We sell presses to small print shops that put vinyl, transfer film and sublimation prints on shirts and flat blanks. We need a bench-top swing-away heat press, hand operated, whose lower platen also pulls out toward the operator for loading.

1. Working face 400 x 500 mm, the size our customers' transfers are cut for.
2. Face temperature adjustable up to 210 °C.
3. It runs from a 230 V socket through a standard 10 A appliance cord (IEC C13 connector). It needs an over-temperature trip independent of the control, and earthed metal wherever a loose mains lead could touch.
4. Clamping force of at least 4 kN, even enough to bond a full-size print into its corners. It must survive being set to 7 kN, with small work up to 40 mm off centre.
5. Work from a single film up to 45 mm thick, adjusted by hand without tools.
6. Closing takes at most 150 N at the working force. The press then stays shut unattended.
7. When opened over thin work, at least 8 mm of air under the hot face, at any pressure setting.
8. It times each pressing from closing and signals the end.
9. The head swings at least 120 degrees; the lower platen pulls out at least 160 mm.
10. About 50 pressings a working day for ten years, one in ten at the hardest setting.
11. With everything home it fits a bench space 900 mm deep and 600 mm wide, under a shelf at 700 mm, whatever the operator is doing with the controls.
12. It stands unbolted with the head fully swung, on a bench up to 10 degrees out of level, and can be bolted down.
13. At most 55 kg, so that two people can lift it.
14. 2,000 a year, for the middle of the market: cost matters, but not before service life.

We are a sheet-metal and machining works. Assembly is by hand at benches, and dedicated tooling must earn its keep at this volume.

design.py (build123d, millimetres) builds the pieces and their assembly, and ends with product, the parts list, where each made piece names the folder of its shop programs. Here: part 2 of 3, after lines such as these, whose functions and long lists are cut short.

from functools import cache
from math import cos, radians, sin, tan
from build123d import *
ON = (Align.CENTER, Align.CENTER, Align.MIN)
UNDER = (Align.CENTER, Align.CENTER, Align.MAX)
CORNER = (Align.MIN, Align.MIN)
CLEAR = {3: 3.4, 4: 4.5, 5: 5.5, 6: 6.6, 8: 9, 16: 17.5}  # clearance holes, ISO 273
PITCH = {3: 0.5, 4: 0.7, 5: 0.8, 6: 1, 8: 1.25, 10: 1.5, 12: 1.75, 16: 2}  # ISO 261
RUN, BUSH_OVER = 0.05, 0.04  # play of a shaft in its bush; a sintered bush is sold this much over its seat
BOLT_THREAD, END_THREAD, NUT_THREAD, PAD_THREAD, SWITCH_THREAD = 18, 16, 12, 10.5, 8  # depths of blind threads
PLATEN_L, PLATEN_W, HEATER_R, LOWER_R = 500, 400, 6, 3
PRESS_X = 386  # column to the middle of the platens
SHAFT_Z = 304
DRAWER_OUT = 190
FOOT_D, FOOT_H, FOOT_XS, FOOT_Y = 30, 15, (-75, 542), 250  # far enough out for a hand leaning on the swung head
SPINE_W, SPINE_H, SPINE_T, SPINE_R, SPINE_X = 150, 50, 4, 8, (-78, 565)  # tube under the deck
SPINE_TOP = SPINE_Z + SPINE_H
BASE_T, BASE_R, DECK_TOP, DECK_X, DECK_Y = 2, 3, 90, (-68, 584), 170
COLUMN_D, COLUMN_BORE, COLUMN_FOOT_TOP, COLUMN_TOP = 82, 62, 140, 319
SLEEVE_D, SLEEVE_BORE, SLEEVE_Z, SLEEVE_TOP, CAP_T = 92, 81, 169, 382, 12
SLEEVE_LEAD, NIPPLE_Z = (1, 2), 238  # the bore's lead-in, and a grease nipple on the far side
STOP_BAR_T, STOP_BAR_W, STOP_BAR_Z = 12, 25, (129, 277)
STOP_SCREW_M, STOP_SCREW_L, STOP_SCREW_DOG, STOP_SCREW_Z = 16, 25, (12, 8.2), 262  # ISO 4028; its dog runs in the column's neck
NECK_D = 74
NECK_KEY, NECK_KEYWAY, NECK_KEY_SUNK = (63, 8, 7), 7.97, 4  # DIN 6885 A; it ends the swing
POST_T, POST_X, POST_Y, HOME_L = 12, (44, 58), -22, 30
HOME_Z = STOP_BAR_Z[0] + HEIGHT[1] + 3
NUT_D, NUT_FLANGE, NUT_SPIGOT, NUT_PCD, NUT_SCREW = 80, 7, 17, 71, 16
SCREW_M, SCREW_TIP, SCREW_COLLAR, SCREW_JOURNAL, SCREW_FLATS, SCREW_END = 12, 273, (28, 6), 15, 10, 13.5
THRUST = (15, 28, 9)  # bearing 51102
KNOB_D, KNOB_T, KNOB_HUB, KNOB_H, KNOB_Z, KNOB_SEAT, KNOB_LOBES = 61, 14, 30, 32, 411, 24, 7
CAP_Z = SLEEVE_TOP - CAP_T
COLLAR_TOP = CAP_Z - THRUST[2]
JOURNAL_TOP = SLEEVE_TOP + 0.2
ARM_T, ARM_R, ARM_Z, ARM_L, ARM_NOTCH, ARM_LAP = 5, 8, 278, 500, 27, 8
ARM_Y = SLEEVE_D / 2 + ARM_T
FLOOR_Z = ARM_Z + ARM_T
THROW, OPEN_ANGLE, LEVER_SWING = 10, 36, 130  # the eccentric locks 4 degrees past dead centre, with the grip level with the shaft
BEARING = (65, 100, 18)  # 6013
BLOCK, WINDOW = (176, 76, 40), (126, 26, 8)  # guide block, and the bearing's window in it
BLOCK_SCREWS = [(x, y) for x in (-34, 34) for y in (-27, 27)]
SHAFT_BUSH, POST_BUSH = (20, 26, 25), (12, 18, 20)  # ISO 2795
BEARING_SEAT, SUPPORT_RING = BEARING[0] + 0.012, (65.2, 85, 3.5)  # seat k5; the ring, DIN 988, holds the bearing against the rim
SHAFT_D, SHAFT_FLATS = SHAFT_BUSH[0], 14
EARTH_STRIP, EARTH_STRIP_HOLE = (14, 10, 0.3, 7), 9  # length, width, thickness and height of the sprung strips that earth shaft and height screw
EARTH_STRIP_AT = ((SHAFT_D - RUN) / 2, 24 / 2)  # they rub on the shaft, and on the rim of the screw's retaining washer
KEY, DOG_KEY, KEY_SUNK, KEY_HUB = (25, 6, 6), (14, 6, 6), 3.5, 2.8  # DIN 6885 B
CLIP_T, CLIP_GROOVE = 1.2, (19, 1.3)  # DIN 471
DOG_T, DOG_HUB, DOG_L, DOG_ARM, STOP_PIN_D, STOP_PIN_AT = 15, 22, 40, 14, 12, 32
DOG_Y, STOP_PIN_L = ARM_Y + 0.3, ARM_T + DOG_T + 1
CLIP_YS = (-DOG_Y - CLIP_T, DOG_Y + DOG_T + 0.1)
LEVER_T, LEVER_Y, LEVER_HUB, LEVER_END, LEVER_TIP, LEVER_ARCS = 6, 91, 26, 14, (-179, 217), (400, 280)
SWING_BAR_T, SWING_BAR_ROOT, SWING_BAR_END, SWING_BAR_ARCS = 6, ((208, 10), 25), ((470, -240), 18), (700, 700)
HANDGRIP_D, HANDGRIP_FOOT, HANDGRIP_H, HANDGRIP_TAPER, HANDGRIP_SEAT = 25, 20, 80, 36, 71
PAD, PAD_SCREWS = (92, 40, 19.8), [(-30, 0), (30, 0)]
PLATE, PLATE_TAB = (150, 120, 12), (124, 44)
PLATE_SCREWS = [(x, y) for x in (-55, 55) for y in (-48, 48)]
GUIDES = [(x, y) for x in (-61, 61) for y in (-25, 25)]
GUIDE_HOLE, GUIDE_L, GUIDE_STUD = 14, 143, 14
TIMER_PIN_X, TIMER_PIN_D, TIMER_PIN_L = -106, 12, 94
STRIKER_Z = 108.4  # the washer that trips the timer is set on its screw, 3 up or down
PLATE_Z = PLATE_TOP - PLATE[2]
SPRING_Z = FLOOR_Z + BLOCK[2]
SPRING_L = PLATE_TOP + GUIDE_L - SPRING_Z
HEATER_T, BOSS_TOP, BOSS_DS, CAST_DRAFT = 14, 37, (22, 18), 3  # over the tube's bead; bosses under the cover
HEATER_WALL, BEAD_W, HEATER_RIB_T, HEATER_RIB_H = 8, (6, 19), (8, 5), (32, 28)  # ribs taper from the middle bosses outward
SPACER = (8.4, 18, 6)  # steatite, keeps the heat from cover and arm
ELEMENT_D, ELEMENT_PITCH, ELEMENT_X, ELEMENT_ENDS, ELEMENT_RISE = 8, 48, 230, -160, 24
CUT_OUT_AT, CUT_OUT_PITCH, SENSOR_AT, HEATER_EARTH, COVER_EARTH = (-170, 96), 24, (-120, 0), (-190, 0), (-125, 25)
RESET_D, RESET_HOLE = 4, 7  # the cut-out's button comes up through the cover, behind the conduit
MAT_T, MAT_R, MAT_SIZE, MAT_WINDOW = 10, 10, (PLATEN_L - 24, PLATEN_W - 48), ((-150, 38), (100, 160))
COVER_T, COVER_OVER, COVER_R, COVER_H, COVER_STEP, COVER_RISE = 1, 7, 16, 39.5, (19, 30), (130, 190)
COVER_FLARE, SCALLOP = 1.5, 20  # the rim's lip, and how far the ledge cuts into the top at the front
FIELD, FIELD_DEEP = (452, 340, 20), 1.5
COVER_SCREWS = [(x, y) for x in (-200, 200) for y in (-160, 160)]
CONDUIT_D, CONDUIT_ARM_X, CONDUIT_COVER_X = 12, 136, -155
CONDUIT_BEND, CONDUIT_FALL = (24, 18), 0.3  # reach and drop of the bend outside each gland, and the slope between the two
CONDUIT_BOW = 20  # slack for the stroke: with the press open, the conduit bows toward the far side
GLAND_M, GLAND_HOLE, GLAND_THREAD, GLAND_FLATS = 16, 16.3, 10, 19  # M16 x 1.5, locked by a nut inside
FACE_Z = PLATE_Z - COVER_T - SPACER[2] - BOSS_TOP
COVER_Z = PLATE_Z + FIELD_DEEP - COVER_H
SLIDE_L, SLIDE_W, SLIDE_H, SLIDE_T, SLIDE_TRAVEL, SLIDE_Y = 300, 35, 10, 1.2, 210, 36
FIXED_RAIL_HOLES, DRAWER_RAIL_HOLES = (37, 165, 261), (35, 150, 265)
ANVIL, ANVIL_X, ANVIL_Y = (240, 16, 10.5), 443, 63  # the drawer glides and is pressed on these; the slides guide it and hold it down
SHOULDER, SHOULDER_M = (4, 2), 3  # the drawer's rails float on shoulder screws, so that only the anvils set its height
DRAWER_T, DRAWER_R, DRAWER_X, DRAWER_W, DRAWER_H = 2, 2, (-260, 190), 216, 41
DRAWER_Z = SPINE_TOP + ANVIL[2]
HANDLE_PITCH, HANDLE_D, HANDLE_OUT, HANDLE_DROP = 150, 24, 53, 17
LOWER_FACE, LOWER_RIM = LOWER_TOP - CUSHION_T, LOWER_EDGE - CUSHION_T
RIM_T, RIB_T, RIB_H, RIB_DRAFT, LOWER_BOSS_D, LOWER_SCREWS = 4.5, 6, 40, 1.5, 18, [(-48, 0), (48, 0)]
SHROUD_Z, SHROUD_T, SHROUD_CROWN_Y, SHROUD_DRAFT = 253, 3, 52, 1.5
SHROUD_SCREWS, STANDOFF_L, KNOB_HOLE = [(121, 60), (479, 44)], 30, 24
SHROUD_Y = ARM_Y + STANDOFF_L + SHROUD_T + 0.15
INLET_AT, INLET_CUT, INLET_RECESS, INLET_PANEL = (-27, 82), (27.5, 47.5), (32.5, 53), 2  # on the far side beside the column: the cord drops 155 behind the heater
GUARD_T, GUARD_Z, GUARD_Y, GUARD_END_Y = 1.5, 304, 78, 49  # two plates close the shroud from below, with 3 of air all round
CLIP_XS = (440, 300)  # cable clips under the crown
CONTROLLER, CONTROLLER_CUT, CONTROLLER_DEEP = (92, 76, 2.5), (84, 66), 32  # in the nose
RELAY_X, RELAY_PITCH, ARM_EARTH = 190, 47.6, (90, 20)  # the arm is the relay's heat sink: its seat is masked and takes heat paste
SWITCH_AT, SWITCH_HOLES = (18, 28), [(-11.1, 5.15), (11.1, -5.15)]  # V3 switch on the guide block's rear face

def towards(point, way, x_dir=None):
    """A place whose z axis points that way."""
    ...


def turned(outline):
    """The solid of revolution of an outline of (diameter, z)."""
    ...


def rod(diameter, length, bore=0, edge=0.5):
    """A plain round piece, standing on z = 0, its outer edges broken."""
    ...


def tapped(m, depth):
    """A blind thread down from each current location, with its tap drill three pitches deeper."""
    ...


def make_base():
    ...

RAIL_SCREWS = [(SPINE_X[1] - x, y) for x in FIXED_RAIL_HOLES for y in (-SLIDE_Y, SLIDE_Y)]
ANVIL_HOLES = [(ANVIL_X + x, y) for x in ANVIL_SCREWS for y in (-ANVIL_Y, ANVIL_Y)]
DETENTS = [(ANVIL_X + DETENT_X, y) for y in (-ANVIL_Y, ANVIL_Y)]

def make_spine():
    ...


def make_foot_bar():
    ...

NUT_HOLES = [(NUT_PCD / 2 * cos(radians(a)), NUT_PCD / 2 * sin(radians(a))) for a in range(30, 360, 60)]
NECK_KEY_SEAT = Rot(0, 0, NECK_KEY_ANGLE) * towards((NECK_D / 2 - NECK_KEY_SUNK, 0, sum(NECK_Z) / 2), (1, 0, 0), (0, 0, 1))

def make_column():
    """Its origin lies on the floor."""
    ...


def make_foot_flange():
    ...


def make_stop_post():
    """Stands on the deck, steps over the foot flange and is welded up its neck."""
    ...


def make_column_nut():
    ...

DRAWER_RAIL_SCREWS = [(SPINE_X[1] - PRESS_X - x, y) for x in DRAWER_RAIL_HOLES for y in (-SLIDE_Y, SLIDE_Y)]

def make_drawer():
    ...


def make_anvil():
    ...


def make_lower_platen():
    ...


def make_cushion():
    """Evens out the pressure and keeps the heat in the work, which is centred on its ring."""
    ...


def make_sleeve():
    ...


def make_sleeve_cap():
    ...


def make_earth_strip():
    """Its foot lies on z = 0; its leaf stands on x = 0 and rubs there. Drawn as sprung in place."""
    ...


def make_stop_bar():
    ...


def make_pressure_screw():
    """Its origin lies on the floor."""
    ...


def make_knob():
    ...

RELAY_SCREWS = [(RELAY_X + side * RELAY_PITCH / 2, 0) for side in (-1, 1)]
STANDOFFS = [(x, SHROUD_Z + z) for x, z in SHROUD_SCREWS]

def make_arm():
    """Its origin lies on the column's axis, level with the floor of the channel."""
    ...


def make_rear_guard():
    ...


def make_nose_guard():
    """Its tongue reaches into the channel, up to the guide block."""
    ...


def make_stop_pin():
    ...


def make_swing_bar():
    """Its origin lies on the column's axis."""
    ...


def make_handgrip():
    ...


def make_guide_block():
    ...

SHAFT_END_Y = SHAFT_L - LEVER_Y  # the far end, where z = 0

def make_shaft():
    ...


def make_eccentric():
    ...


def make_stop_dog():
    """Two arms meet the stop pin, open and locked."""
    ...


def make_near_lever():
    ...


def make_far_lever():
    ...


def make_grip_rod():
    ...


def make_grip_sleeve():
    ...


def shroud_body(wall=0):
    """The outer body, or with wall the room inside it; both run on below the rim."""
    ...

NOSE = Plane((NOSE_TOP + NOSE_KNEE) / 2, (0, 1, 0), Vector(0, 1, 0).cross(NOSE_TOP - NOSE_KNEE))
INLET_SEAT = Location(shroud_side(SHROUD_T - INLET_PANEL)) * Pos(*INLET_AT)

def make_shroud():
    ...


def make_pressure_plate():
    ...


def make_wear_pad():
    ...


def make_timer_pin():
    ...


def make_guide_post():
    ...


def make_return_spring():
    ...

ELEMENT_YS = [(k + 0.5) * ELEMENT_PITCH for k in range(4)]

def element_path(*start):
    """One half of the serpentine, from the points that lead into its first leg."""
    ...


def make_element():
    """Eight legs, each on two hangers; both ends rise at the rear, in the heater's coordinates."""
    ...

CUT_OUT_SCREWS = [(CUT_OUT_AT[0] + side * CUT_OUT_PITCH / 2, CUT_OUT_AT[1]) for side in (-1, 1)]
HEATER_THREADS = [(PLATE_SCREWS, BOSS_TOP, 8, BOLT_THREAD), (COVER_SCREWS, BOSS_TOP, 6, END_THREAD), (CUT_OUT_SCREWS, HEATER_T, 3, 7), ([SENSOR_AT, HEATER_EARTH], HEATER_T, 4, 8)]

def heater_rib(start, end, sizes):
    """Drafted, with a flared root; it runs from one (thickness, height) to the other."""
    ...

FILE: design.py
@cache
def heater_casting(stock=0):
    """Face on z = 0, with stock on the face and on the bosses. A bead covers the tube; pads carry cut-out, sensor and earth."""
    lean, (x, y), (thick, thin), (high, low) = tan(radians(CAST_DRAFT)), PLATE_SCREWS[-1], HEATER_RIB_T, HEATER_RIB_H
    start, root = (ELEMENT_ENDS - ELEMENT_D, ELEMENT_YS[0], HEATER_T / 2), HEATER_WALL - 1
    with BuildPart() as casting:
        with BuildSketch(Plane.XY.offset(-stock)):
            RectangleRounded(PLATEN_L + 2 * stock * lean, PLATEN_W + 2 * stock * lean, HEATER_R + stock * lean)
        extrude(amount=HEATER_WALL + stock, taper=CAST_DRAFT)
        tall = BOSS_TOP - HEATER_WALL
        for places, d in zip((PLATE_SCREWS, COVER_SCREWS), BOSS_DS):
            with Locations(*[(*p, HEATER_WALL) for p in places]):
                Cone(d / 2 + tall * lean, d / 2 - stock * lean, tall + stock, align=ON)
        fillet([e for e in casting.edges().filter_by(GeomType.CIRCLE) if e.is_closed and abs(e.center().Z - HEATER_WALL) < 0.01], 2.5)
        with BuildPart():
            stout, tip = (thick, high), (thin, HEATER_T - 0.5)
            for end, sizes in (((0, y), (stout, stout)), ((x, 0), (stout, stout)), ((ELEMENT_X, y), ((thin, high), tip)), ((x, ELEMENT_YS[-1]), ((thin, high), tip)), (COVER_SCREWS[-1], (stout, (thin, low)))):
                add(heater_rib((x, y), end, sizes))
            mirror(about=Plane.YZ)
            with BuildSketch(Plane.YZ.offset(start[0])):
                Polygon(*[(start[1] + side * w / 2, z) for side, w, z in ((-1, BEAD_W[1], root), (1, BEAD_W[1], root), (1, BEAD_W[0], HEATER_T), (-1, BEAD_W[0], HEATER_T))], align=None)
            sweep(path=element_path(start))
            mirror(about=Plane.XZ)
        with BuildSketch(Plane.XY.offset(root)):
            with Locations(CUT_OUT_AT):
                SlotCenterToCenter(CUT_OUT_PITCH - 8, 33)
            with Locations(SENSOR_AT, HEATER_EARTH):
                Circle(12.5)
        extrude(amount=HEATER_T - root, taper=40)
    return casting.part


def make_heated_platen():
    with BuildPart() as platen:
        add(heater_casting())
        add(make_element(), mode=Mode.SUBTRACT)
        for places, z, m, depth in HEATER_THREADS:
            with Locations(*[(x, y, z) for x, y in places]):
                tapped(m, depth)
    return platen.part


MAT_HOLES = [(at, d + 9) for places, d in zip((PLATE_SCREWS, COVER_SCREWS), BOSS_DS) for at in places]


def make_insulation():
    with BuildPart() as mat:
        with BuildSketch():
            RectangleRounded(*MAT_SIZE, MAT_R)
            for at, d in MAT_HOLES:
                with Locations(at):
                    Circle(d / 2, mode=Mode.SUBTRACT)
            with Locations(MAT_WINDOW[0]):
                RectangleRounded(*MAT_WINDOW[1], MAT_R, mode=Mode.SUBTRACT)
        extrude(amount=MAT_T)
    return mat.part


def cover_section(step, scallop, wall, inner=0):
    """From inner, behind the line of the corner centres (x = 0), out to the cover's side, whose ledge lies at height step."""
    with BuildSketch() as section:
        Polygon((-40, -8), (COVER_R + 3 * COVER_FLARE, -8), (COVER_R, 4), (COVER_R - 0.5, step), (COVER_R - 6.5, step + 2), (COVER_R - 7.5 - scallop, COVER_H), (-40, COVER_H), align=None)
        fillet(section.vertices().filter_by(lambda v: v.X > -40 and v.Y > 0), 4)
        if wall:
            offset(amount=-wall)
        with Locations((-inner, 0)):
            Rectangle(4 * COVER_R, COVER_H, align=CORNER, mode=Mode.INTERSECT)
    return section.face()


@cache
def cover_body(wall=0):
    """The outer body, or with wall the room inside it. The ledge runs round the rear, widens along the sides, and rises at the front."""
    x, y = PLATEN_L / 2 + COVER_OVER - COVER_R, PLATEN_W / 2 + COVER_OVER - COVER_R
    low, high = (cover_section(step, 0, wall) for step in COVER_STEP)
    across = lambda at: Plane((at, y, 0), (0, 1, 0), (1, 0, 0))
    side = lambda at, rise, scallop: across(at) * cover_section(COVER_STEP[0] + rise * (COVER_STEP[1] - COVER_STEP[0]), scallop * SCALLOP, wall, SCALLOP)
    with BuildPart() as body:
        Box(2 * x, y - SCALLOP, COVER_H - wall, align=(Align.CENTER, Align.MIN, Align.MIN))
        extrude(Plane((-x, 0, 0), (-1, 0, 0), (0, 1, 0)) * low, y, (0, 1, 0))
        revolve(across(-x) * low, Axis((-x, y, 0), (0, 0, 1)), 90)
        loft([side(-x, 0, 0), side(COVER_RISE[0], 0, 1)], ruled=True)
        ease = [(k / 6, (1 - cos(radians(30 * k))) / 2) for k in range(7)]
        loft([side(COVER_RISE[0] + t * (COVER_RISE[1] - COVER_RISE[0]), s, 1 - s) for t, s in ease])
        extrude(side(x, 1, 0), x - COVER_RISE[1], (-1, 0, 0))
        revolve(across(x) * high, Axis((x, y, 0), (0, 0, -1)), 90)
        extrude(Plane((x, 0, 0), (1, 0, 0), (0, -1, 0)) * high, y, (0, 1, 0))
        mirror(about=Plane.XZ)
        with BuildSketch(Plane.XY.offset(COVER_H - FIELD_DEEP - wall)):
            RectangleRounded(*FIELD)
        extrude(amount=FIELD_DEEP, taper=-75, mode=Mode.SUBTRACT)
    return body.part


COVER_SLIP = 9  # holes at the corners, where the hot platen grows by 1.1
COVER_HOLES = [(PLATE_SCREWS, CLEAR[8]), (COVER_SCREWS, COVER_SLIP), ([(CONDUIT_COVER_X, 0)], GLAND_HOLE), ([COVER_EARTH], 4), ([CUT_OUT_AT], RESET_HOLE)]


def make_heater_cover():
    with BuildPart() as cover:
        add(cover_body())
        add(cover_body(COVER_T), mode=Mode.SUBTRACT)
        for places, d in COVER_HOLES:
            with Locations(*places):
                Hole(d / 2)
    return cover.part


# Bought parts

HEADS = {  # head diameter, head height, key
    "ISO4762": {5: (8.5, 5, 4), 6: (10, 6, 5), 8: (13, 8, 6)},
    "ISO7380": {3: (5.7, 1.65, 2), 4: (7.6, 2.2, 2.5), 5: (9.5, 2.75, 3), 6: (10.5, 3.3, 4), 8: (14, 4.4, 5)},
    "ISO10642": {4: (8.96, 2.48, 2.5), 6: (13.44, 3.72, 4)},
}
LOCK_WASHERS = {4: (4.1, 7.6, 0.9), 8: (8.1, 14.8, 2)}
NUTS = {4: (7, 3.2), 6: (10, 5.2), 8: (13, 6.8), 10: (16, 8), 12: (18, 10.8)}  # across flats, height


@cache
def make_screw(standard, m, length):
    d, high, key = HEADS[standard][m]
    head = {
        "ISO4762": [(m, 0), (d, 0), (d, 0.9 * high), (d - 0.2 * high, high)],
        "ISO7380": [(m, 0), (d, 0), (d, 0.15 * high), (0.9 * d, 0.4 * high), (0.7 * d, 0.78 * high), (1.25 * key, high)],
        "ISO10642": [(m, -high), (d, 0)],
    }[standard]
    with BuildPart() as screw:
        add(turned([(0, -length), (0.8 * m, -length), (m, 0.1 * m - length), *head, (0, head[-1][1])]))
        with BuildSketch(Plane.XY.offset(head[-1][1])):
            RegularPolygon(key / 2, 6, major_radius=False)
        extrude(amount=-0.55 * high, mode=Mode.SUBTRACT)
    return screw.part


@cache
def make_nut(m, top=None, thin=False):
    """Plain, or with a nylon "insert" or a "dome" on top."""
    flats, high = (NUTS[m][0], m / 2) if thin else NUTS[m]
    with BuildPart() as nut:
        with BuildSketch():
            RegularPolygon(flats / 2, 6, major_radius=False)
        extrude(amount=high)
        add(turned([(0, 0), (flats, 0), (1.16 * flats, 0.1 * m), (1.16 * flats, high - 0.1 * m), (flats, high), (0, high)]), mode=Mode.INTERSECT)
        if top:
            Cylinder(0.47 * flats, high + 0.3 * m if top == "insert" else 2 * m, align=ON)
            fillet(nut.edges().sort_by(Axis.Z)[-1], 0.1 * m if top == "insert" else 0.45 * flats)
        Cylinder(m / 2, 1.2 * m if top == "dome" else 2 * m, align=ON, mode=Mode.SUBTRACT)
    return nut.part


@cache
def make_ring(bore, outside, high):
    """Washers, spacers, bushes and bearing rings."""
    return rod(outside, high, bore, 0.5 if high > 4 else 0)


def make_bush(bore, outside, long):
    return make_ring(bore, outside + BUSH_OVER, long)


def make_stop_screw():
    (dog, dog_l), m = STOP_SCREW_DOG, STOP_SCREW_M
    with BuildPart() as screw:
        add(turned([(0, -STOP_SCREW_L), (dog, -STOP_SCREW_L), (dog, dog_l - STOP_SCREW_L), (m, dog_l + 1.4 - STOP_SCREW_L), (m, -0.8), (m - 1.6, 0), (0, 0)]))
        with BuildSketch():
            RegularPolygon(m / 4, 6, major_radius=False)
        extrude(amount=-6, mode=Mode.SUBTRACT)
    return screw.part


def make_shoulder_screw():
    """The shoulder bears on z = 0."""
    d, long = SHOULDER
    with BuildPart() as screw:
        add(turned([(0, -DRAWER_T - 0.5), (SHOULDER_M, -DRAWER_T - 0.5), (SHOULDER_M, 0), (d, 0), (d, long), (8, long), (8, long + 1.5), (0, long + 1.5)]))
        with BuildSketch(Plane.XY.offset(long + 1.5)):
            RegularPolygon(1, 6, major_radius=False)
        extrude(amount=-1.5, mode=Mode.SUBTRACT)
    return screw.part


def make_grease_nipple():
    with BuildPart() as nipple:
        add(turned([(0, -5.5), (4.8, -5.5), (6, -4.9), (6, 3), (4.9, 4.4), (4.9, 5.8), (6.5, 6.8), (6.5, 7.9), (3.2, 10.5), (0, 10.5)]))
        with BuildSketch():
            RegularPolygon(7 / 2, 6, major_radius=False)
        extrude(amount=3)
    return nipple.part


def make_cable_clip():
    with BuildPart() as clip:
        Box(16, 25, 7, align=ON)
        with Locations((0, 0, 2)):
            Box(16, 22, 3.5, align=ON, mode=Mode.SUBTRACT)
    return clip.part


def make_key(size, round_ends=False):
    with BuildPart() as key:
        with BuildSketch():
            SlotOverall(*size[:2]) if round_ends else Rectangle(*size[:2])
        extrude(amount=size[2])
    return key.part


def make_circlip():
    with BuildPart() as clip:
        with BuildSketch():
            with Locations((0, 0.5)):
                Circle(CLIP_GROOVE[0] / 2 + 2.1)
            with Locations((0, -10)):
                RectangleRounded(11.6, 6, 1)
            Circle(CLIP_GROOVE[0] / 2, mode=Mode.SUBTRACT)
            Rectangle(3.6, SHAFT_D, align=(Align.CENTER, Align.MAX), mode=Mode.SUBTRACT)
        extrude(amount=CLIP_T)
    return clip.part

def make_bearing_inner():
    """With its balls and shields."""
    bore, outside, wide = BEARING
    return turned([(bore, 0), (bore + 10, 0), (bore + 10, 1), (outside - 10.1, 1), (outside - 10.1, 5), (outside - 6.1, wide / 2), (outside - 10.1, wide - 5), (outside - 10.1, wide - 1), (bore + 10, wide - 1), (bore + 10, wide), (bore, wide)])


def make_bearing_outer():
    _, outside, wide = BEARING
    return turned([(outside - 10, 0), (outside - 2, 0), (outside, 1), (outside, wide - 1), (outside - 2, wide), (outside - 10, wide), (outside - 10, wide - 5), (outside - 6, wide / 2), (outside - 10, 5)])


def make_foot():
    return turned([(0, -FOOT_H), (22, -FOOT_H), (25.5, 2 - FOOT_H), (FOOT_D, 0), (8, 0), (8, 20), (0, 20)])


def make_rail(wide, web, lip, holes):
    """One channel of the slide, from its front end back along -x, with a row of balls each side."""
    up = 1 if lip > web else -1
    with BuildPart() as rail:
        with BuildSketch(Plane.YZ):
            with Locations((0, (web + lip) / 2)):
                Rectangle(wide, abs(lip - web))
                with Locations((0, up * SLIDE_T)):
                    Rectangle(wide - 2 * SLIDE_T, abs(lip - web), mode=Mode.SUBTRACT)
            with Locations((-14.9, 5.8), (14.9, 5.8)):
                Circle(2, mode=Mode.ADD) if up > 0 else Circle(2.05, mode=Mode.SUBTRACT)
        extrude(amount=-SLIDE_L + (up < 0) * 3)
        if up > 0:
            with Locations((1.5 - SLIDE_L, 0)):
                Box(3, wide - 8, 8, align=ON)  # the stop at the back
        with Locations(*[(-x, 0) for x in holes]):
            Hole(4.3 / 2)
    return rail.part


def make_plunger():
    return turned([(0, -14), (6, -14), (6, 0), (3.3, 0), (3.3, -0.2), (3.6, -0.4), (3.6, -8), (0, -8)])


def make_drawer_handle():
    with BuildPart() as handle:
        with BuildLine() as path:
            reach, half = HANDLE_OUT - HANDLE_D / 2, HANDLE_PITCH / 2
            FilletPolyline((0, -half), (reach, -half), (reach, half), (0, half), radius=20)
        with BuildSketch(Plane.YZ):
            with Locations((-half, 0)):
                Circle(HANDLE_D / 2)
        sweep(path=path.wire())
        with Locations(*[towards((0, y, 0), (-1, 0, 0)) for y in (-half, half)]):
            Hole(8 / 2, 16)
    return handle.part


def make_cover_screw():
    with BuildPart() as screw:
        Cylinder(8, 10, align=ON)
        fillet(screw.edges().sort_by(Axis.Z)[-1], 2)
        with PolarLocations(8.2, 16):
            Cylinder(0.6, 10, align=ON, mode=Mode.SUBTRACT)
        Cylinder(3, 20, align=UNDER)
    return screw.part


def make_standoff():
    with BuildPart() as standoff:
        with BuildSketch():
            RegularPolygon(4, 6, major_radius=False)
        extrude(amount=STANDOFF_L)
        Cylinder(2.5, 8, align=UNDER)
        with Locations((0, 0, STANDOFF_L)):
            Hole(2.5, 10)
    return standoff.part

def make_gland():
    """The rib in its bore locks in the conduit's grooves."""
    with BuildPart() as gland:
        with BuildSketch():
            RegularPolygon(GLAND_FLATS / 2, 6, major_radius=False)
        extrude(amount=2)
        add(turned([(0, -GLAND_THREAD), (GLAND_M, -GLAND_THREAD), (GLAND_M, 2), (GLAND_FLATS - 1, 2), (CONDUIT_D + 2, 4), (0, 4)]))
        add(turned([(0, -GLAND_THREAD), (CONDUIT_D, -GLAND_THREAD), (CONDUIT_D, -3), (CONDUIT_D - 1, -3), (CONDUIT_D, 0), (CONDUIT_D, 4), (0, 4)]), mode=Mode.SUBTRACT)
    return gland.part


def make_gland_nut():
    with BuildPart() as nut:
        with BuildSketch():
            RegularPolygon(GLAND_FLATS / 2, 6, major_radius=False)
            Circle(GLAND_M / 2, mode=Mode.SUBTRACT)
        extrude(amount=2.8)
    return nut.part


def make_lug():
    with BuildPart() as lug:
        with BuildSketch():
            Circle(4.25)
            Rectangle(9, 3.4, align=(Align.MIN, Align.CENTER))
            Circle(2.15, mode=Mode.SUBTRACT)
        extrude(amount=0.8)
        with Locations(towards((7, 0, 2), (1, 0, 0))):
            Cylinder(2, 6, align=ON)
    return lug.part


CUT_OUT_TABS = [(0, y, 13) for y in (-10, 10)]


def make_cut_out():
    with BuildPart() as cut_out:
        with BuildSketch():
            SlotCenterToCenter(CUT_OUT_PITCH, 8)
            Circle(9.5)
        extrude(amount=0.9)
        Cylinder(7.5, 13, align=ON)
        Cylinder(RESET_D / 2, PLATE_Z + 1 - FACE_Z - HEATER_T, align=ON)
        with Locations(*CUT_OUT_TABS):
            Box(6.3, 10, 0.8, align=UNDER)
        with GridLocations(CUT_OUT_PITCH, 0, 2, 1):
            Hole(CLEAR[3] / 2)
    return cut_out.part


def make_sensor():
    with BuildPart() as sensor:
        with BuildSketch():
            RegularPolygon(4, 6, major_radius=False)
        extrude(amount=5)
        Cylinder(2, 12, align=ON)
        Cylinder(2, 6, align=UNDER)
    return sensor.part


RELAY_TERMINALS = [(x, y, 17) for x in (-24.3, 24.3) for y in (-12.7, 12.7)]  # mains 1, 2; control 3, 4


def make_relay():
    with BuildPart() as relay:
        Box(60, 45, 23, align=ON)
        with Locations((-27, 0, 3), (27, 0, 3)):
            Box(16.4, 10, 20, align=ON, mode=Mode.SUBTRACT)
        with Locations(*[(x * 1.1, y, 14) for x, y, _ in RELAY_TERMINALS]):
            Box(17, 11, 10, align=ON, mode=Mode.SUBTRACT)
        with Locations(*RELAY_TERMINALS):
            Cylinder(4, 3, align=UNDER)
        with GridLocations(RELAY_PITCH, 0, 2, 1):
            Hole(CLEAR[4] / 2)
    return relay.part


SWITCH_HINGE, SWITCH_TABS = (-11.5, 8.2, 5.15), [(-9, -14, 5.15), (20, -1.5, 5.15), (20, 4.5, 5.15)]  # common, open, closed


def make_switch():
    with BuildPart() as switch:
        Box(27.8, 15.9, 10.3, align=ON)
        with Locations(*[(*SWITCH_HINGE[:2], z) for z in (1.2, 9.1)]):
            Box(3, 2, 2.4)
        with Locations(SWITCH_HINGE):
            Cylinder(0.75, 8.3, mode=Mode.SUBTRACT)
        with Locations(*SWITCH_HOLES):
            Hole(3.1 / 2)
        with Locations(SWITCH_TABS[0]):
            Box(0.5, 7, 4.8, align=(Align.CENTER, Align.MIN, Align.CENTER))
        with Locations(*SWITCH_TABS[1:]):
            Box(7, 0.5, 4.8, align=(Align.MAX, Align.CENTER, Align.CENTER))
    return switch.part


def make_switch_lever():
    with BuildPart() as lever:
        with Locations(Location(SWITCH_HINGE, (0, 0, 6.9))):
            Cylinder(0.7, 8.1)
            with Locations((13, 0.65)):
                Box(26, 0.5, 4.4)
    return lever.part


INLET_Y, FUSE_Y, ROCKER_AT, INLET_BEHIND, INLET_TAB = -13.5, 0.3, (0, 14, 2), 24, (0.8, 4.8, 8)
INLET_PINS = [(-7, INLET_Y - 2), (7, INLET_Y - 2), (0, INLET_Y + 2)]  # L through the fuse, N, earth
INLET_TABS = [(x, y, -INLET_BEHIND - INLET_TAB[2]) for x, y in INLET_PINS + [(x, ROCKER_AT[1] + y) for y in (-3.5, 3.5) for x in (-4, 4)]]  # then the switch's, in and out


def barbs(half, panel, catch):
    """Two snaps that spring out behind a panel, at x = -half and half."""
    with BuildPart() as pair:
        with BuildSketch(Plane.XZ):
            Polygon((half - 0.5, -panel - 0.1), (half + catch, -panel - 0.1), (half - 0.5, -panel - 7), align=None)
        extrude(amount=4, both=True)
        mirror(about=Plane.YZ)
    return pair.part


def make_inlet():
    """IEC 60320 C14, with fuse drawer and two-pole switch."""
    with BuildPart() as inlet:
        with BuildSketch():
            RectangleRounded(31, 51.5, 2)
        extrude(amount=3)
        with BuildSketch():
            RectangleRounded(INLET_CUT[0] - 0.4, INLET_CUT[1] - 0.4, 2.3)
        extrude(amount=-INLET_BEHIND)
        with BuildSketch(Plane((0, INLET_Y, 3))):
            Polygon((-12.3, -8.3), (12.3, -8.3), (12.3, 3.3), (7.3, 8.3), (-7.3, 8.3), (-12.3, 3.3), align=None)
        extrude(amount=-16.5, mode=Mode.SUBTRACT)
        with Locations(*[(x, y, -14) for x, y in INLET_PINS]):
            Box(2, 4, 15.5, align=ON)
        with Locations(*INLET_TABS):
            Box(*INLET_TAB[:2], 2 * INLET_TAB[2], align=ON)
        with Locations((0, ROCKER_AT[1], 3)):
            Box(19.2, 13, 18, mode=Mode.SUBTRACT)
        add(barbs(INLET_CUT[0] / 2, INLET_PANEL, 1))
        with BuildSketch(Plane((0, FUSE_Y, 3))):
            Rectangle(24, 8)
            Rectangle(23, 7, mode=Mode.SUBTRACT)
            with Locations((0, -3)):
                Rectangle(7, 2)
        extrude(amount=-1.5, mode=Mode.SUBTRACT)
    return inlet.part


def make_rocker():
    """In the inlet's coordinates, switched off."""
    with BuildPart() as rocker:
        with BuildSketch(Plane.XZ):
            Polygon((-8.8, 3.2), (0, 1.8), (8.8, 3.2), (8.2, -3), (-8.2, -3), align=None)
        extrude(amount=6.3, both=True)
    return rocker.part.moved(Location(ROCKER_AT, (0, -9, 0)))


CONTROLLER_TERMINALS = [(x, 22, -CONTROLLER_DEEP - 4) for x in range(-28, 29, 8)]  # timer switch (two), sensor - +, relay - +, N, L
SCREEN = (76, 56, 1)


def make_controller():
    with BuildPart() as controller:
        with BuildSketch():
            RectangleRounded(*CONTROLLER[:2], 4)
        extrude(amount=CONTROLLER[2])
        Box(CONTROLLER_CUT[0] - 0.4, CONTROLLER_CUT[1] - 0.4, CONTROLLER_DEEP, align=UNDER)
        add(Rot(0, 0, 90) * barbs(CONTROLLER_CUT[1] / 2, SHROUD_T, 0.7))
        with Locations((0, 0, CONTROLLER[2])):
            Box(*SCREEN, align=UNDER, mode=Mode.SUBTRACT)
        with Locations(*CONTROLLER_TERMINALS):
            Cylinder(2.5, 4, align=ON)
    return controller.part


if __name__ == "__main__":
    X, Y, Z, DOWN, NEAR, REAR = (1, 0, 0), (0, 1, 0), (0, 0, 1), (0, 0, -1), (0, -1, 0), (-1, 0, 0)
    drawer = Pos(PRESS_X + DRAWER_OUT, 0, DRAWER_Z)
    heater = Pos(PRESS_X, 0, FACE_Z)
    plate = Pos(PRESS_X, 0, PLATE_Z)
    block = Pos(PRESS_X, 0, FLOOR_Z)
    shroud = Pos(0, 0, SHROUD_Z)
    on_shaft = lambda y, turn=0: Pos(PRESS_X, y, SHAFT_Z) * Rot(90, 0, 0) * Rot(0, 0, turn)  # z points to -y
    on_grip = lambda y: on_shaft(y) * Pos(*LEVER_TIP)
    bearing = on_shaft(BEARING[2] / 2, OPEN_ANGLE) * Pos(THROW)
    home = lambda y: towards((sum(POST_X) / 2, y, HOME_Z), NEAR, X)
    handle_x, handle_z = DRAWER_X[1], -DRAWER_R - HANDLE_DROP
    switch = block * towards((-BLOCK[0] / 2, *SWITCH_AT), REAR, NEAR)
    relay = Pos(RELAY_X, 0, FLOOR_Z)
    controller = shroud * NOSE.location
    seat, normal = INLET_SEAT.position, INLET_SEAT.z_axis.direction
    inlet = shroud * towards((seat.X, -seat.Y, seat.Z), (normal.X, -normal.Y, normal.Z), Vector(*[a * s for a, s in zip(INLET_SEAT.x_axis.direction, (1, -1, 1))])) * Rot(0, 0, 180)
    sides = lambda y: [towards((x, side * y, z), (0, side, 0), X) for x, z in STANDOFFS for side in (-1, 1)]
    arm_earth, heater_earth, cover_earth = earths = Pos(*ARM_EARTH, FLOOR_Z), heater * Pos(*HEATER_EARTH, HEATER_T), plate * towards((*COVER_EARTH, -COVER_T), DOWN, REAR)
    relay_feet = [Pos(x, y, FLOOR_Z + 3) for x, y in RELAY_SCREWS]
    roof = [max(shroud_body(SHROUD_T).find_intersection_points(Axis((x, 0, 0), Z)), key=lambda hit: hit[0].Z) for x in CLIP_XS]
    clips = [shroud * towards(point, -normal, Vector(Y).cross(normal)) for point, normal in roof]
    timer, keyway = plate * Pos(TIMER_PIN_X), towards((SHAFT_D / 2 - KEY_SUNK, 0, 0), X, Z)
    cut_out, sensor = heater * Pos(*CUT_OUT_AT, HEATER_T), heater * Pos(*SENSOR_AT, HEATER_T)
    grip_at = Pos(*SWING_BAR_END[0], ARM_Z)
    strips = [towards((PRESS_X + EARTH_STRIP_AT[0], -BLOCK[1] / 2, SHAFT_Z), NEAR, X), Pos(EARTH_STRIP_AT[1], 0, SLEEVE_TOP)]
    strip_screws = [place * Pos(EARTH_STRIP_HOLE, 0, EARTH_STRIP[2] - 0.8) for place in strips]  # a lug is 0.8 thick
    spring_top = SPRING_Z + SPRING_L
    ball_z = DRAWER_Z - 3.5 / 2
    glands = [(towards((CONDUIT_ARM_X, 0, ARM_Z), DOWN), ARM_T), (plate * Pos(CONDUIT_COVER_X), COVER_T)]
    foot, anvil, guide_post, spring, lug = make_foot(), make_anvil(), make_guide_post(), make_return_spring(), make_lug()
    foot_bar, earth_strip = make_foot_bar(), make_earth_strip()
    shoulder_screw, cable_clip, gland, gland_nut = make_shoulder_screw(), make_cable_clip(), make_gland(), make_gland_nut()
    fixed_rail = make_rail(SLIDE_W, 0, SLIDE_H - 0.8, FIXED_RAIL_HOLES)
    drawer_rail = make_rail(26.6, SLIDE_H, 3.4, DRAWER_RAIL_HOLES)
    circlip, cover_screw, standoff, plunger, ball = make_circlip(), make_cover_screw(), make_standoff(), make_plunger(), Sphere(3.5 / 2)

    assembly = Compound(children=[
        Pos(0, 0, DECK_TOP - BASE_T) * make_base(),  # Base-1
        Pos(0, 0, SPINE_TOP) * make_spine(),  # Spine-1
        *[Pos(x, 0, FOOT_H) * foot_bar for x in FOOT_XS],  # Foot bar
        *[Pos(x, y, FOOT_H) * foot for x in FOOT_XS for y in (-FOOT_Y, FOOT_Y)],  # Foot
        Pos() * make_column(),  # Column-1
        Pos(0, 0, DECK_TOP) * make_foot_flange(),  # Foot flange-1
        Pos(0, POST_Y, DECK_TOP) * Rot(90, 0, 0) * make_stop_post(),  # Stop post-1
        home(-STOP_BAR_W / 2 - HOME_L) * make_screw("ISO4762", 6, HOME_L),  # Home screw-1
        home(POST_Y - POST_T) * make_nut(6),  # Home nut-1
        NECK_KEY_SEAT * make_key(NECK_KEY, True),  # Swing key-1
        Pos(0, 0, COLUMN_TOP) * make_column_nut(),  # Column nut-1
        *[Pos(x, y, COLUMN_TOP + NUT_FLANGE) * make_screw("ISO4762", 5, NUT_SCREW) for x, y in NUT_HOLES],  # Column screw
        *[Pos(ANVIL_X, y, SPINE_TOP) * anvil for y in (-ANVIL_Y, ANVIL_Y)],  # Anvil
        *[Pos(x, y, DRAWER_Z - 0.52) * make_screw("ISO10642", 4, 16) for x, y in ANVIL_HOLES],  # Anvil screw
        *[Pos(x, y, DRAWER_Z - 0.2) * plunger for x, y in DETENTS],  # Detent
        *[Pos(x, y, ball_z) * ball for x, y in DETENTS],  # Detent ball
        *[Pos(SPINE_X[1], y, SPINE_TOP) * fixed_rail for y in (-SLIDE_Y, SLIDE_Y)],  # Fixed rail
        *[Pos(x, y, SPINE_TOP + SLIDE_T) * make_screw("ISO7380", 4, 6) for x, y in RAIL_SCREWS],  # Fixed rail screw
        *[Pos(SPINE_X[1] + DRAWER_OUT, y, SPINE_TOP) * drawer_rail for y in (-SLIDE_Y, SLIDE_Y)],  # Drawer rail
        *[drawer * towards(p, DOWN) * shoulder_screw for p in DRAWER_RAIL_SCREWS],  # Drawer rail screw
        drawer * make_drawer(),  # Drawer-1
        drawer * Pos(handle_x, 0, handle_z) * make_drawer_handle(),  # Drawer handle-1
        *[drawer * towards((handle_x - DRAWER_T, y, handle_z), REAR) * make_screw("ISO7380", 8, 16) for y in (-HANDLE_PITCH / 2, HANDLE_PITCH / 2)],  # Handle screw
        Pos(PRESS_X + DRAWER_OUT, 0, LOWER_FACE) * Rot(180, 0, 0) * make_lower_platen(),  # Lower platen-1
        Pos(PRESS_X + DRAWER_OUT, 0, LOWER_FACE) * make_cushion(),  # Cushion-1
        *[drawer * towards(p, DOWN) * make_screw("ISO7380", 8, 16) for p in LOWER_SCREWS],  # Platen screw
        Pos(0, 0, SLEEVE_Z) * make_sleeve(),  # Sleeve-1
        towards((0, SLEEVE_D / 2 + 0.5, NIPPLE_Z), Y) * make_grease_nipple(),  # Grease nipple-1
        Pos(0, 0, CAP_Z) * make_sleeve_cap(),  # Sleeve cap-1
        Pos(SLEEVE_D / 2, 0, STOP_BAR_Z[0]) * make_stop_bar(),  # Stop bar-1
        towards((NECK_D / 2 + 0.3 + STOP_SCREW_L, 0, STOP_SCREW_Z), X) * make_stop_screw(),  # Stop screw-1
        Pos() * make_pressure_screw(),  # Pressure screw-1
        Pos(0, 0, COLLAR_TOP) * make_ring(*THRUST[:2], 6),  # Thrust bearing shaft washer-1
        Pos(0, 0, COLLAR_TOP + 6) * make_ring(THRUST[0] + 1, THRUST[1], THRUST[2] - 6),  # Thrust bearing housing washer-1
        Pos(0, 0, JOURNAL_TOP) * make_ring(13, 24, 2.5),  # Retaining washer-1
        Pos(0, 0, JOURNAL_TOP + 2.5) * make_nut(12, "insert"),  # Retaining nut-1
        towards((0, 0, KNOB_Z), DOWN) * make_nut(12, thin=True),  # Seat nut-1
        Pos(0, 0, KNOB_Z) * make_knob(),  # Knob-1
        Pos(0, 0, KNOB_Z + KNOB_SEAT) * make_nut(10, "dome"),  # Cap nut-1
        Pos(0, 0, FLOOR_Z) * make_arm(),  # Arm-1
        Pos(0, 0, GUARD_Z) * make_rear_guard(),  # Rear guard-1
        Pos(0, 0, GUARD_Z) * make_nose_guard(),  # Nose guard-1

        towards((PRESS_X - STOP_PIN_AT, ARM_Y - ARM_T, SHAFT_Z), Y) * make_stop_pin(),  # Stop pin-1
        Pos(0, 0, ARM_Z - SWING_BAR_T) * make_swing_bar(),  # Swing bar-1
        grip_at * make_handgrip(),  # Handgrip-1
        grip_at * Pos(0, 0, HANDGRIP_SEAT) * make_screw("ISO4762", 8, 90),  # Handgrip screw-1
        grip_at * towards((0, 0, -SWING_BAR_T), DOWN) * make_nut(8, "insert"),  # Handgrip nut-1
        block * make_guide_block(),  # Guide block-1
        *[block * towards((x, y, -ARM_T), DOWN) * make_screw("ISO7380", 8, 20) for x, y in BLOCK_SCREWS],  # Block screw
        *[towards((PRESS_X, side * WINDOW[1] / 2, SHAFT_Z), (0, side, 0)) * make_bush(*SHAFT_BUSH) for side in (-1, 1)],  # Shaft bush
        *[block * Pos(x, y, z) * make_bush(*POST_BUSH) for z in (0, POST_BUSH[2]) for x, y in GUIDES],  # Post bush
        on_shaft(SHAFT_END_Y, OPEN_ANGLE) * make_shaft(),  # Shaft-1
        on_shaft(0, OPEN_ANGLE) * make_eccentric(),  # Eccentric-1
        on_shaft(0, OPEN_ANGLE) * keyway * make_key(KEY),  # Eccentric key-1
        bearing * make_bearing_inner(),  # Bearing inner ring-1
        bearing * make_bearing_outer(),  # Bearing outer ring-1
        bearing * Pos(0, 0, -SUPPORT_RING[2]) * make_ring(*SUPPORT_RING),  # Support ring-1
        on_shaft(DOG_Y + DOG_T, OPEN_ANGLE) * make_stop_dog(),  # Stop dog-1
        on_shaft(DOG_Y + DOG_T / 2, OPEN_ANGLE) * keyway * make_key(DOG_KEY),  # Dog key-1
        *[on_shaft(y + CLIP_T) * circlip for y in CLIP_YS],  # Circlip
        on_shaft(-LEVER_Y) * make_near_lever(),  # Near lever-1
        on_shaft(LEVER_Y + LEVER_T) * make_far_lever(),  # Far lever-1

        towards((PRESS_X, LEVER_Y + LEVER_T, SHAFT_Z), Y) * make_ring(6.4, 25, 1.5),  # Lever washer-1
        towards((PRESS_X, LEVER_Y + LEVER_T + 1.5, SHAFT_Z), Y) * make_screw("ISO7380", 6, 16),  # Lever screw-1
        on_grip(LEVER_Y) * make_grip_rod(),  # Grip rod-1
        on_grip(LEVER_Y - 1) * make_grip_sleeve(),  # Grip sleeve-1
        *[on_grip(side * (LEVER_Y + LEVER_T)) * Rot(90 + 90 * side, 0, 0) * make_screw("ISO7380", 6, 20) for side in (-1, 1)],  # Grip screw
        plate * make_pressure_plate(),  # Pressure plate-1
        plate * Pos(0, 0, PLATE[2]) * make_wear_pad(),  # Wear pad-1
        *[plate * towards((x, y, 0.28), DOWN) * make_screw("ISO10642", 6, 20) for x, y in PAD_SCREWS],  # Pad screw
        timer * make_timer_pin(),  # Timer pin-1
        *[timer * Pos(0, 0, z) * make_nut(6) for z in (TIMER_PIN_L, STRIKER_Z - NUTS[6][1])],  # Timer nut
        timer * Pos(0, 0, STRIKER_Z) * make_ring(6.4, 30, 1.5),  # Timer washer-1
        timer * Pos(0, 0, STRIKER_Z + 1.5) * make_screw("ISO7380", 6, 25),  # Timer screw-1
        *[plate * Pos(x, y, PLATE[2]) * guide_post for x, y in GUIDES],  # Guide post
        *[Pos(PRESS_X + x, y, SPRING_Z) * spring for x, y in GUIDES],  # Return spring
        *[Pos(PRESS_X + x, y, spring_top) * make_ring(8.4, 24, 2) for x, y in GUIDES],  # Spring washer
        *[Pos(PRESS_X + x, y, spring_top + 2) * make_nut(8, "insert") for x, y in GUIDES],  # Spring nut
        *[plate * Pos(x, y, PLATE[2]) * make_ring(*LOCK_WASHERS[8]) for x, y in PLATE_SCREWS],  # Heater washer
        *[plate * Pos(x, y, PLATE[2] + 2) * make_screw("ISO4762", 8, 35) for x, y in PLATE_SCREWS],  # Heater screw
        heater * make_heated_platen(),  # Heated platen-1
        heater * make_element(),  # Heating element-1
        heater * Pos(0, 0, HEATER_RIB_H[0]) * make_insulation(),  # Insulation-1
        *[heater * Pos(x, y, BOSS_TOP) * make_ring(*SPACER) for x, y in PLATE_SCREWS + COVER_SCREWS],  # Spacer
        Pos(PRESS_X, 0, COVER_Z) * make_heater_cover(),  # Heater cover-1
        *[plate * Pos(x, y) * cover_screw for x, y in COVER_SCREWS],  # Cover screw
        *[place * gland for place, _ in glands],  # Conduit gland
        *[place * towards((0, 0, -panel), DOWN) * gland_nut for place, panel in glands],  # Gland nut
        cut_out * make_cut_out(),  # Thermal cut-out-1
        *[heater * Pos(x, y, HEATER_T + 0.9) * make_screw("ISO7380", 3, 6) for x, y in CUT_OUT_SCREWS],  # Cut-out screw
        sensor * make_sensor(),  # Sensor-1
        *[place * lug for place in earths],  # Earth lug
        *[place * Pos(0, 0, 0.8) * make_ring(*LOCK_WASHERS[4]) for place in (*earths, *strip_screws)],  # Earth washer
        *[place * Pos(0, 0, 1.7) * make_screw("ISO7380", 4, 8) for place in (arm_earth, heater_earth, *strip_screws)],  # Earth screw
        *[place * earth_strip for place in strips],  # Earth strip
        cover_earth * Pos(0, 0, -COVER_T) * rod(4, 10, edge=0),  # Earth stud-1
        cover_earth * Pos(0, 0, 1.7) * make_nut(4),  # Earth nut-1
        relay * make_relay(),  # Relay-1
        *[place * make_ring(*LOCK_WASHERS[4]) for place in relay_feet],  # Relay washer
        *[place * Pos(0, 0, 0.9) * make_screw("ISO7380", 4, 8) for place in relay_feet],  # Relay screw
        switch * make_switch(),  # Timer switch-1
        switch * make_switch_lever(),  # Timer switch lever-1
        *[switch * Pos(x, y, 10.3) * make_screw("ISO7380", 3, 16) for x, y in SWITCH_HOLES],  # Switch screw
        shroud * make_shroud(),  # Shroud-1
        *[place * standoff for place in sides(ARM_Y)],  # Standoff
        *[place * make_ring(5.3, 10, 1) for place in sides(SHROUD_Y - 0.2)],  # Shroud washer
        *[place * make_screw("ISO7380", 5, 12) for place in sides(SHROUD_Y + 0.8)],  # Shroud screw
        *[place * cable_clip for place in clips],  # Cable clip
        controller * make_controller(),  # Controller-1
        controller * Pos(0, 0, CONTROLLER[2]) * Box(*SCREEN, align=UNDER),  # Controller screen-1
        inlet * make_inlet(),  # Inlet-1
        inlet * make_rocker(),  # Main switch rocker-1
    ])

    def n(name, count=1, first=1):
        return [f"{name}-{k}" for k in range(first, first + count)]

    def made(material, finish, *names, **more):
        return {name: {"folder": name.lower().replace(" ", "_"), "material": material, "finish": finish, **more} for name in names}

    def unit(name, material, finish, grams, **more):
        return {"bought": name, "material": material, "finish": finish, "grams": grams, **more}

    def thread(male, m, start, end, pitch=None):
        return {"male": male, "d": m, "pitch": pitch or PITCH[m], "from": list(start), "to": list(end)}

    def at(place, point=(0, 0, 0)):
        return [round(v, 2) for v in (place * Pos(point)).position]

    def put(names, way, travel):
        return {"put": names if isinstance(names, list) else [names], "from": list(way), "travel": travel}

    def wire(colour, d, *points):
        """Points on the head, unless they name their body."""
        return {"d": d, "finish": f"{colour} silicone", "through": [list(p) if isinstance(p[0], str) else ["head", list(p)] for p in points]}

    def conduit_end(body, x, z, way):
        """From inside, straight through the gland that keeps it off the sheet's edge; it bends only outside."""
        reach, drop = CONDUIT_BEND
        return [[body, [x, 0, z + way * GLAND_THREAD], DOWN], [body, [x, 0, z], DOWN], [body, [x + way * reach, CONDUIT_BOW, z - way * drop], [1, way * CONDUIT_BOW / reach, -CONDUIT_FALL]]]

    conduit = conduit_end("head", CONDUIT_ARM_X, ARM_Z, 1) + conduit_end("heater", PRESS_X + CONDUIT_COVER_X, PLATE_Z, -1)[::-1]
    over_conduit = (CONDUIT_ARM_X, 0, FLOOR_Z + 30)
    tab = lambda k: at(inlet, INLET_TABS[k])
    relay_pin = lambda k: at(relay, RELAY_TERMINALS[k])
    pin = lambda k: at(controller, CONTROLLER_TERMINALS[k])
    element_end = lambda side: ["heater", at(heater, (ELEMENT_ENDS, side * ELEMENT_PITCH / 2, ELEMENT_RISE + 8))]
    cut_out_tab = lambda k: ["heater", at(cut_out, CUT_OUT_TABS[k])]
    from_inlet = lambda k, z: [tab(k), (-14, 55, z), (10, 60, z), (120, 60, z), (135, 58, 366), (140, 35, 366)]  # along the arm, then over its wall
    duct = lambda y: [(480, y, 392), *[["head", at(place, (0, -y, 3.8)), REAR] for place in clips], (250, y, 385)]  # over the springs, through the clips
    slide, BLACK = f"partial-extension ball slide {SLIDE_W} x {SLIDE_L}, opens {SLIDE_TRAVEL}, 20 kg", "black paint"
    plunger_name, thrust_name, bearing_name = "sprung plunger M6 x 14, slot, locking patch, acetal ball, 7 to 14 N", "axial ball bearing 51102, 15 x 28 x 9", "ball bearing 6013-2Z, 65 x 100 x 18"
    switch_name, inlet_name = "V3 microswitch with a 26 mm lever, 5 A 250 V", "IEC appliance inlet with switch and fuse, C14, 10 A, snap-in, 2 mm"
    controller_name = "panel temperature controller and timer with touch LCD and buzzer, 230 V 5 W, 12 V output for SSR, finger-safe terminals, snap-in"
    screws = {
        "Home screw": "ISO4762 M6x30", "Column screw": "ISO4762 M5x16", "Anvil screw": "ISO10642 M4x16", "Fixed rail screw": "ISO7380 M4x6",
        "Handle screw": "ISO7380 M8x16", "Platen screw": "ISO7380 M8x16",
        "Handgrip screw": "ISO4762 M8x90", "Block screw": "ISO7380 M8x20", "Lever screw": "ISO7380 M6x16", "Grip screw": "ISO7380 M6x20",
        "Pad screw": "ISO10642 M6x20", "Timer screw": "ISO7380 M6x25", "Timer nut": "ISO4032 M6", "Earth stud": "STUD M4x10", "Earth nut": "ISO4032 M4",
        "Relay screw": "ISO7380 M4x8", "Switch screw": "ISO7380 M3x16", "Shroud screw": "ISO7380 M5x12",
        "Home nut": "ISO4032 M6", "Retaining nut": "ISO7040 M12", "Cap nut": "DIN1587 M10", "Handgrip nut": "ISO7040 M8", "Spring nut": "ISO7040 M8",
        "Retaining washer": "ISO7089 M12", "Shroud washer": "ISO7089 M5",
    }
    hot_screws = {"Heater screw": "ISO4762 M8x35", "Cut-out screw": "ISO7380 M3x6", "Earth screw": "ISO7380 M4x8"}

    product = {
        "name": "Swing-away heat press",
        "yearly": 2000,
        "pieces": {
            **made("mild steel S235", BLACK, "Base", "Foot flange", "Drawer", "Sleeve cap", "Stop bar", "Stop pin", "Rear guard", "Nose guard"),
            **made("mild steel S235", BLACK, "Timer pin", threads=[thread(False, 6, (0, 0, TIMER_PIN_L), (0, 0, TIMER_PIN_L - END_THREAD))]),
            **made("mild steel S235", BLACK, "Pressure plate"),
            **made("mild steel S235", BLACK, "Stop post", threads=[thread(False, 6, *[(sum(POST_X) / 2, HOME_Z - DECK_TOP, z) for z in (0, POST_T)])]),
            **made("structural steel S355", BLACK, "Spine", "Foot bar", "Sleeve", "Arm", "Swing bar"),
            **made("structural steel S355", "bright steel", "Column"),
            **made("structural steel S355", "#3c4040 paint", "Near lever", "Far lever", "Shaft"),
            **made("structural steel S355", "zinc steel", "Stop dog"),
            **made("ductile iron", "cast iron", "Column nut", threads=[thread(False, SCREW_M, (0, 0, -NUT_SPIGOT), (0, 0, NUT_FLANGE))]),
            **made("alloy steel 42CrMo4", "zinc steel", "Pressure screw", threads=[thread(True, SCREW_M, (0, 0, SCREW_TIP), (0, 0, COLLAR_TOP - SCREW_COLLAR[1] - 4))]),
            **made("steel C45", "blackened steel", "Eccentric", "Wear pad"),
            **made("alloy steel 42CrMo4", "chrome", "Guide post", threads=[thread(True, 8, (0, 0, GUIDE_L + 2), (0, 0, GUIDE_L + GUIDE_STUD))]),
            **made("spring steel", "blackened steel", "Return spring"),
            **made("phosphor bronze CuSn8", "bronze", "Earth strip"),
            **made("aluminium 5754", "#e8140c paint", "Heater cover"),
            **made("aluminium 6061-T6", "aluminium", "Guide block", "Grip rod"),
            **made("aluminium A356", "#2a2c2c paint", "Heated platen", "Lower platen"),  # the heated platen's coat is PTFE
            **made("silicone", "#2a2c2c rubber", "Cushion"),  # soft closed-cell sponge of 0.5 g/cm3, good to 250 C; it gives 1.2 under 5 kN
            **made("acetal (POM)", "black plastic", "Anvil"),
            **made("ABS V0", "#e8140c plastic", "Shroud"),
            **made("bakelite", "black plastic", "Knob", "Handgrip"),
            **made("foam", "black rubber", "Grip sleeve"),
            **{name: {"bought": size, "finish": "zinc steel"} for name, size in screws.items()},
            **{name: {"bought": size, "material": "stainless steel 304", "finish": "stainless steel"} for name, size in hot_screws.items()},
            "Seat nut": {"bought": "ISO4035 M12", "finish": "blackened steel"},
            "Stop screw": unit("dog-point socket set screw ISO 4028, M16 x 25, 45H", "alloy steel 42CrMo4", "blackened steel", 29, threads=[thread(True, STOP_SCREW_M, (0, 0, 0), (0, 0, -16))]),
            "Drawer rail screw": unit("low-head shoulder screw 4 x 2, M3", "stainless steel 304", "stainless steel", 0.9, threads=[thread(True, SHOULDER_M, (0, 0, 0), (0, 0, -DRAWER_T - 0.5))]),
            "Grease nipple": unit("straight cone-head lubricating nipple, M6", "zinc steel", "zinc steel", 3.1, threads=[thread(True, 6, (0, 0, -5.5), (0, 0, 0))]),
            "Heater washer": unit("spring lock washer M8, DIN 127 B, 8.1 x 14.8 x 2", "stainless spring steel 301", "stainless steel", 1.6),
            "Earth washer": unit("spring lock washer M4, DIN 127 B, 4.1 x 7.6 x 0.9", "stainless spring steel 301", "stainless steel", 0.2),
            "Relay washer": unit("spring lock washer M4, DIN 127 B, 4.1 x 7.6 x 0.9", "stainless spring steel 301", "stainless steel", 0.2),
            "Support ring": unit("support washer DIN 988, S 65 x 85 x 3.5", "spring steel", "bright steel", 64),
            "Dog key": unit("square-ended parallel key DIN6885 B 6 x 6 x 14, steel C45", "steel C45", "bright steel", 4),
            "Cable clip": unit("self-adhesive flat cable clip, 25 x 16", "pa6", "white plastic", 1.8),
            "Foot": unit("rubber foot with stud 30 x 15, M8 x 20, 40 kg", "rubber", "black rubber", 26, threads=[thread(True, 8, (0, 0, 0), (0, 0, 20))]),
            "Swing key": unit("parallel key DIN6885 A 8 x 7 x 63, steel C45", "steel C45", "bright steel", 27),
            "Eccentric key": unit("square-ended parallel key DIN6885 B 6 x 6 x 25, steel C45", "steel C45", "bright steel", 7),
            "Detent": unit(plunger_name, "mild steel", "blackened steel", 2.4, threads=[thread(True, 6, (0, 0, -14), (0, 0, 0))]),  # its patch locks it at the depth set
            "Detent ball": unit(plunger_name, "acetal (POM)", "white plastic", 0.03),
            "Fixed rail": unit(slide, "zinc steel", "blackened steel", 128),
            "Drawer rail": unit(slide, "zinc steel", "blackened steel", 97),
            "Drawer handle": unit("bridge handle 150, M8 bushes", "PA6-GF30", "black plastic", 110, threads=[thread(False, 8, (0, y, 0), (16, y, 0)) for y in (-HANDLE_PITCH / 2, HANDLE_PITCH / 2)]),
            "Thrust bearing shaft washer": unit(thrust_name, "bearing steel 100Cr6", "ground steel", 15),
            "Thrust bearing housing washer": unit(thrust_name, "bearing steel 100Cr6", "ground steel", 9),
            "Bearing inner ring": unit(bearing_name, "bearing steel 100Cr6", "ground steel", 260),
            "Bearing outer ring": unit(bearing_name, "bearing steel 100Cr6", "ground steel", 180),
            "Shaft bush": unit("sintered bronze bush 20 x 26 x 25", "sintered bronze SINT-A50, oil-soaked", "bronze", 36),
            "Post bush": unit("sintered bronze bush 12 x 18 x 20", "sintered bronze SINT-A50, oil-soaked", "bronze", 19),
            "Circlip": unit("shaft circlip DIN 471 20 x 1.2, groove 19 x 1.3", "spring steel", "blackened spring steel", 1.3, flexible=True),
            "Lever washer": unit("large or penny washer M6, 25 x 1.5, zinc steel", "mild steel", "zinc steel", 5.4),
            "Timer washer": unit("large or penny washer M6, 30 x 1.5, zinc steel", "mild steel", "zinc steel", 8),
            "Spring washer": unit("large or penny washer ISO7093 M8, 24 x 2, zinc steel", "mild steel", "zinc steel", 6.2),
            "Insulation": unit("glass-fibre needle mat, 10 mm, good to 550 C, off the roll", "glass-fibre felt", "white felt", 230),  # cut to shape with a knife at the bench
            "Spacer": unit("steatite spacer 8.4 x 18 x 6", "steatite ceramic", "white ceramic", 3.2),
            "Cover screw": unit("knurled thumb screw M6 x 20, phenolic head", "stainless steel 304", "black plastic", 8, threads=[thread(True, 6, (0, 0, 0), (0, 0, -20))]),
            "Standoff": unit("brass hexagon standoff M5 x 30, male-female", "brass", "brass", 14, threads=[thread(True, 5, (0, 0, 0), (0, 0, -8)), thread(False, 5, (0, 0, STANDOFF_L), (0, 0, STANDOFF_L - 10))]),
            "Conduit gland": unit("low-head conduit gland M16 x 1.5, grips 12 mm flexible conduit", "brass", "black paint", 11, threads=[thread(True, GLAND_M, (0, 0, 0), (0, 0, -GLAND_THREAD), 1.5)]),

            "Gland nut": unit("hex lock nut M16x1.5, 19 across flats, 2.8 high", "brass", "nickel", 3.1, threads=[thread(False, GLAND_M, (0, 0, 0), (0, 0, 2.8), 1.5)]),
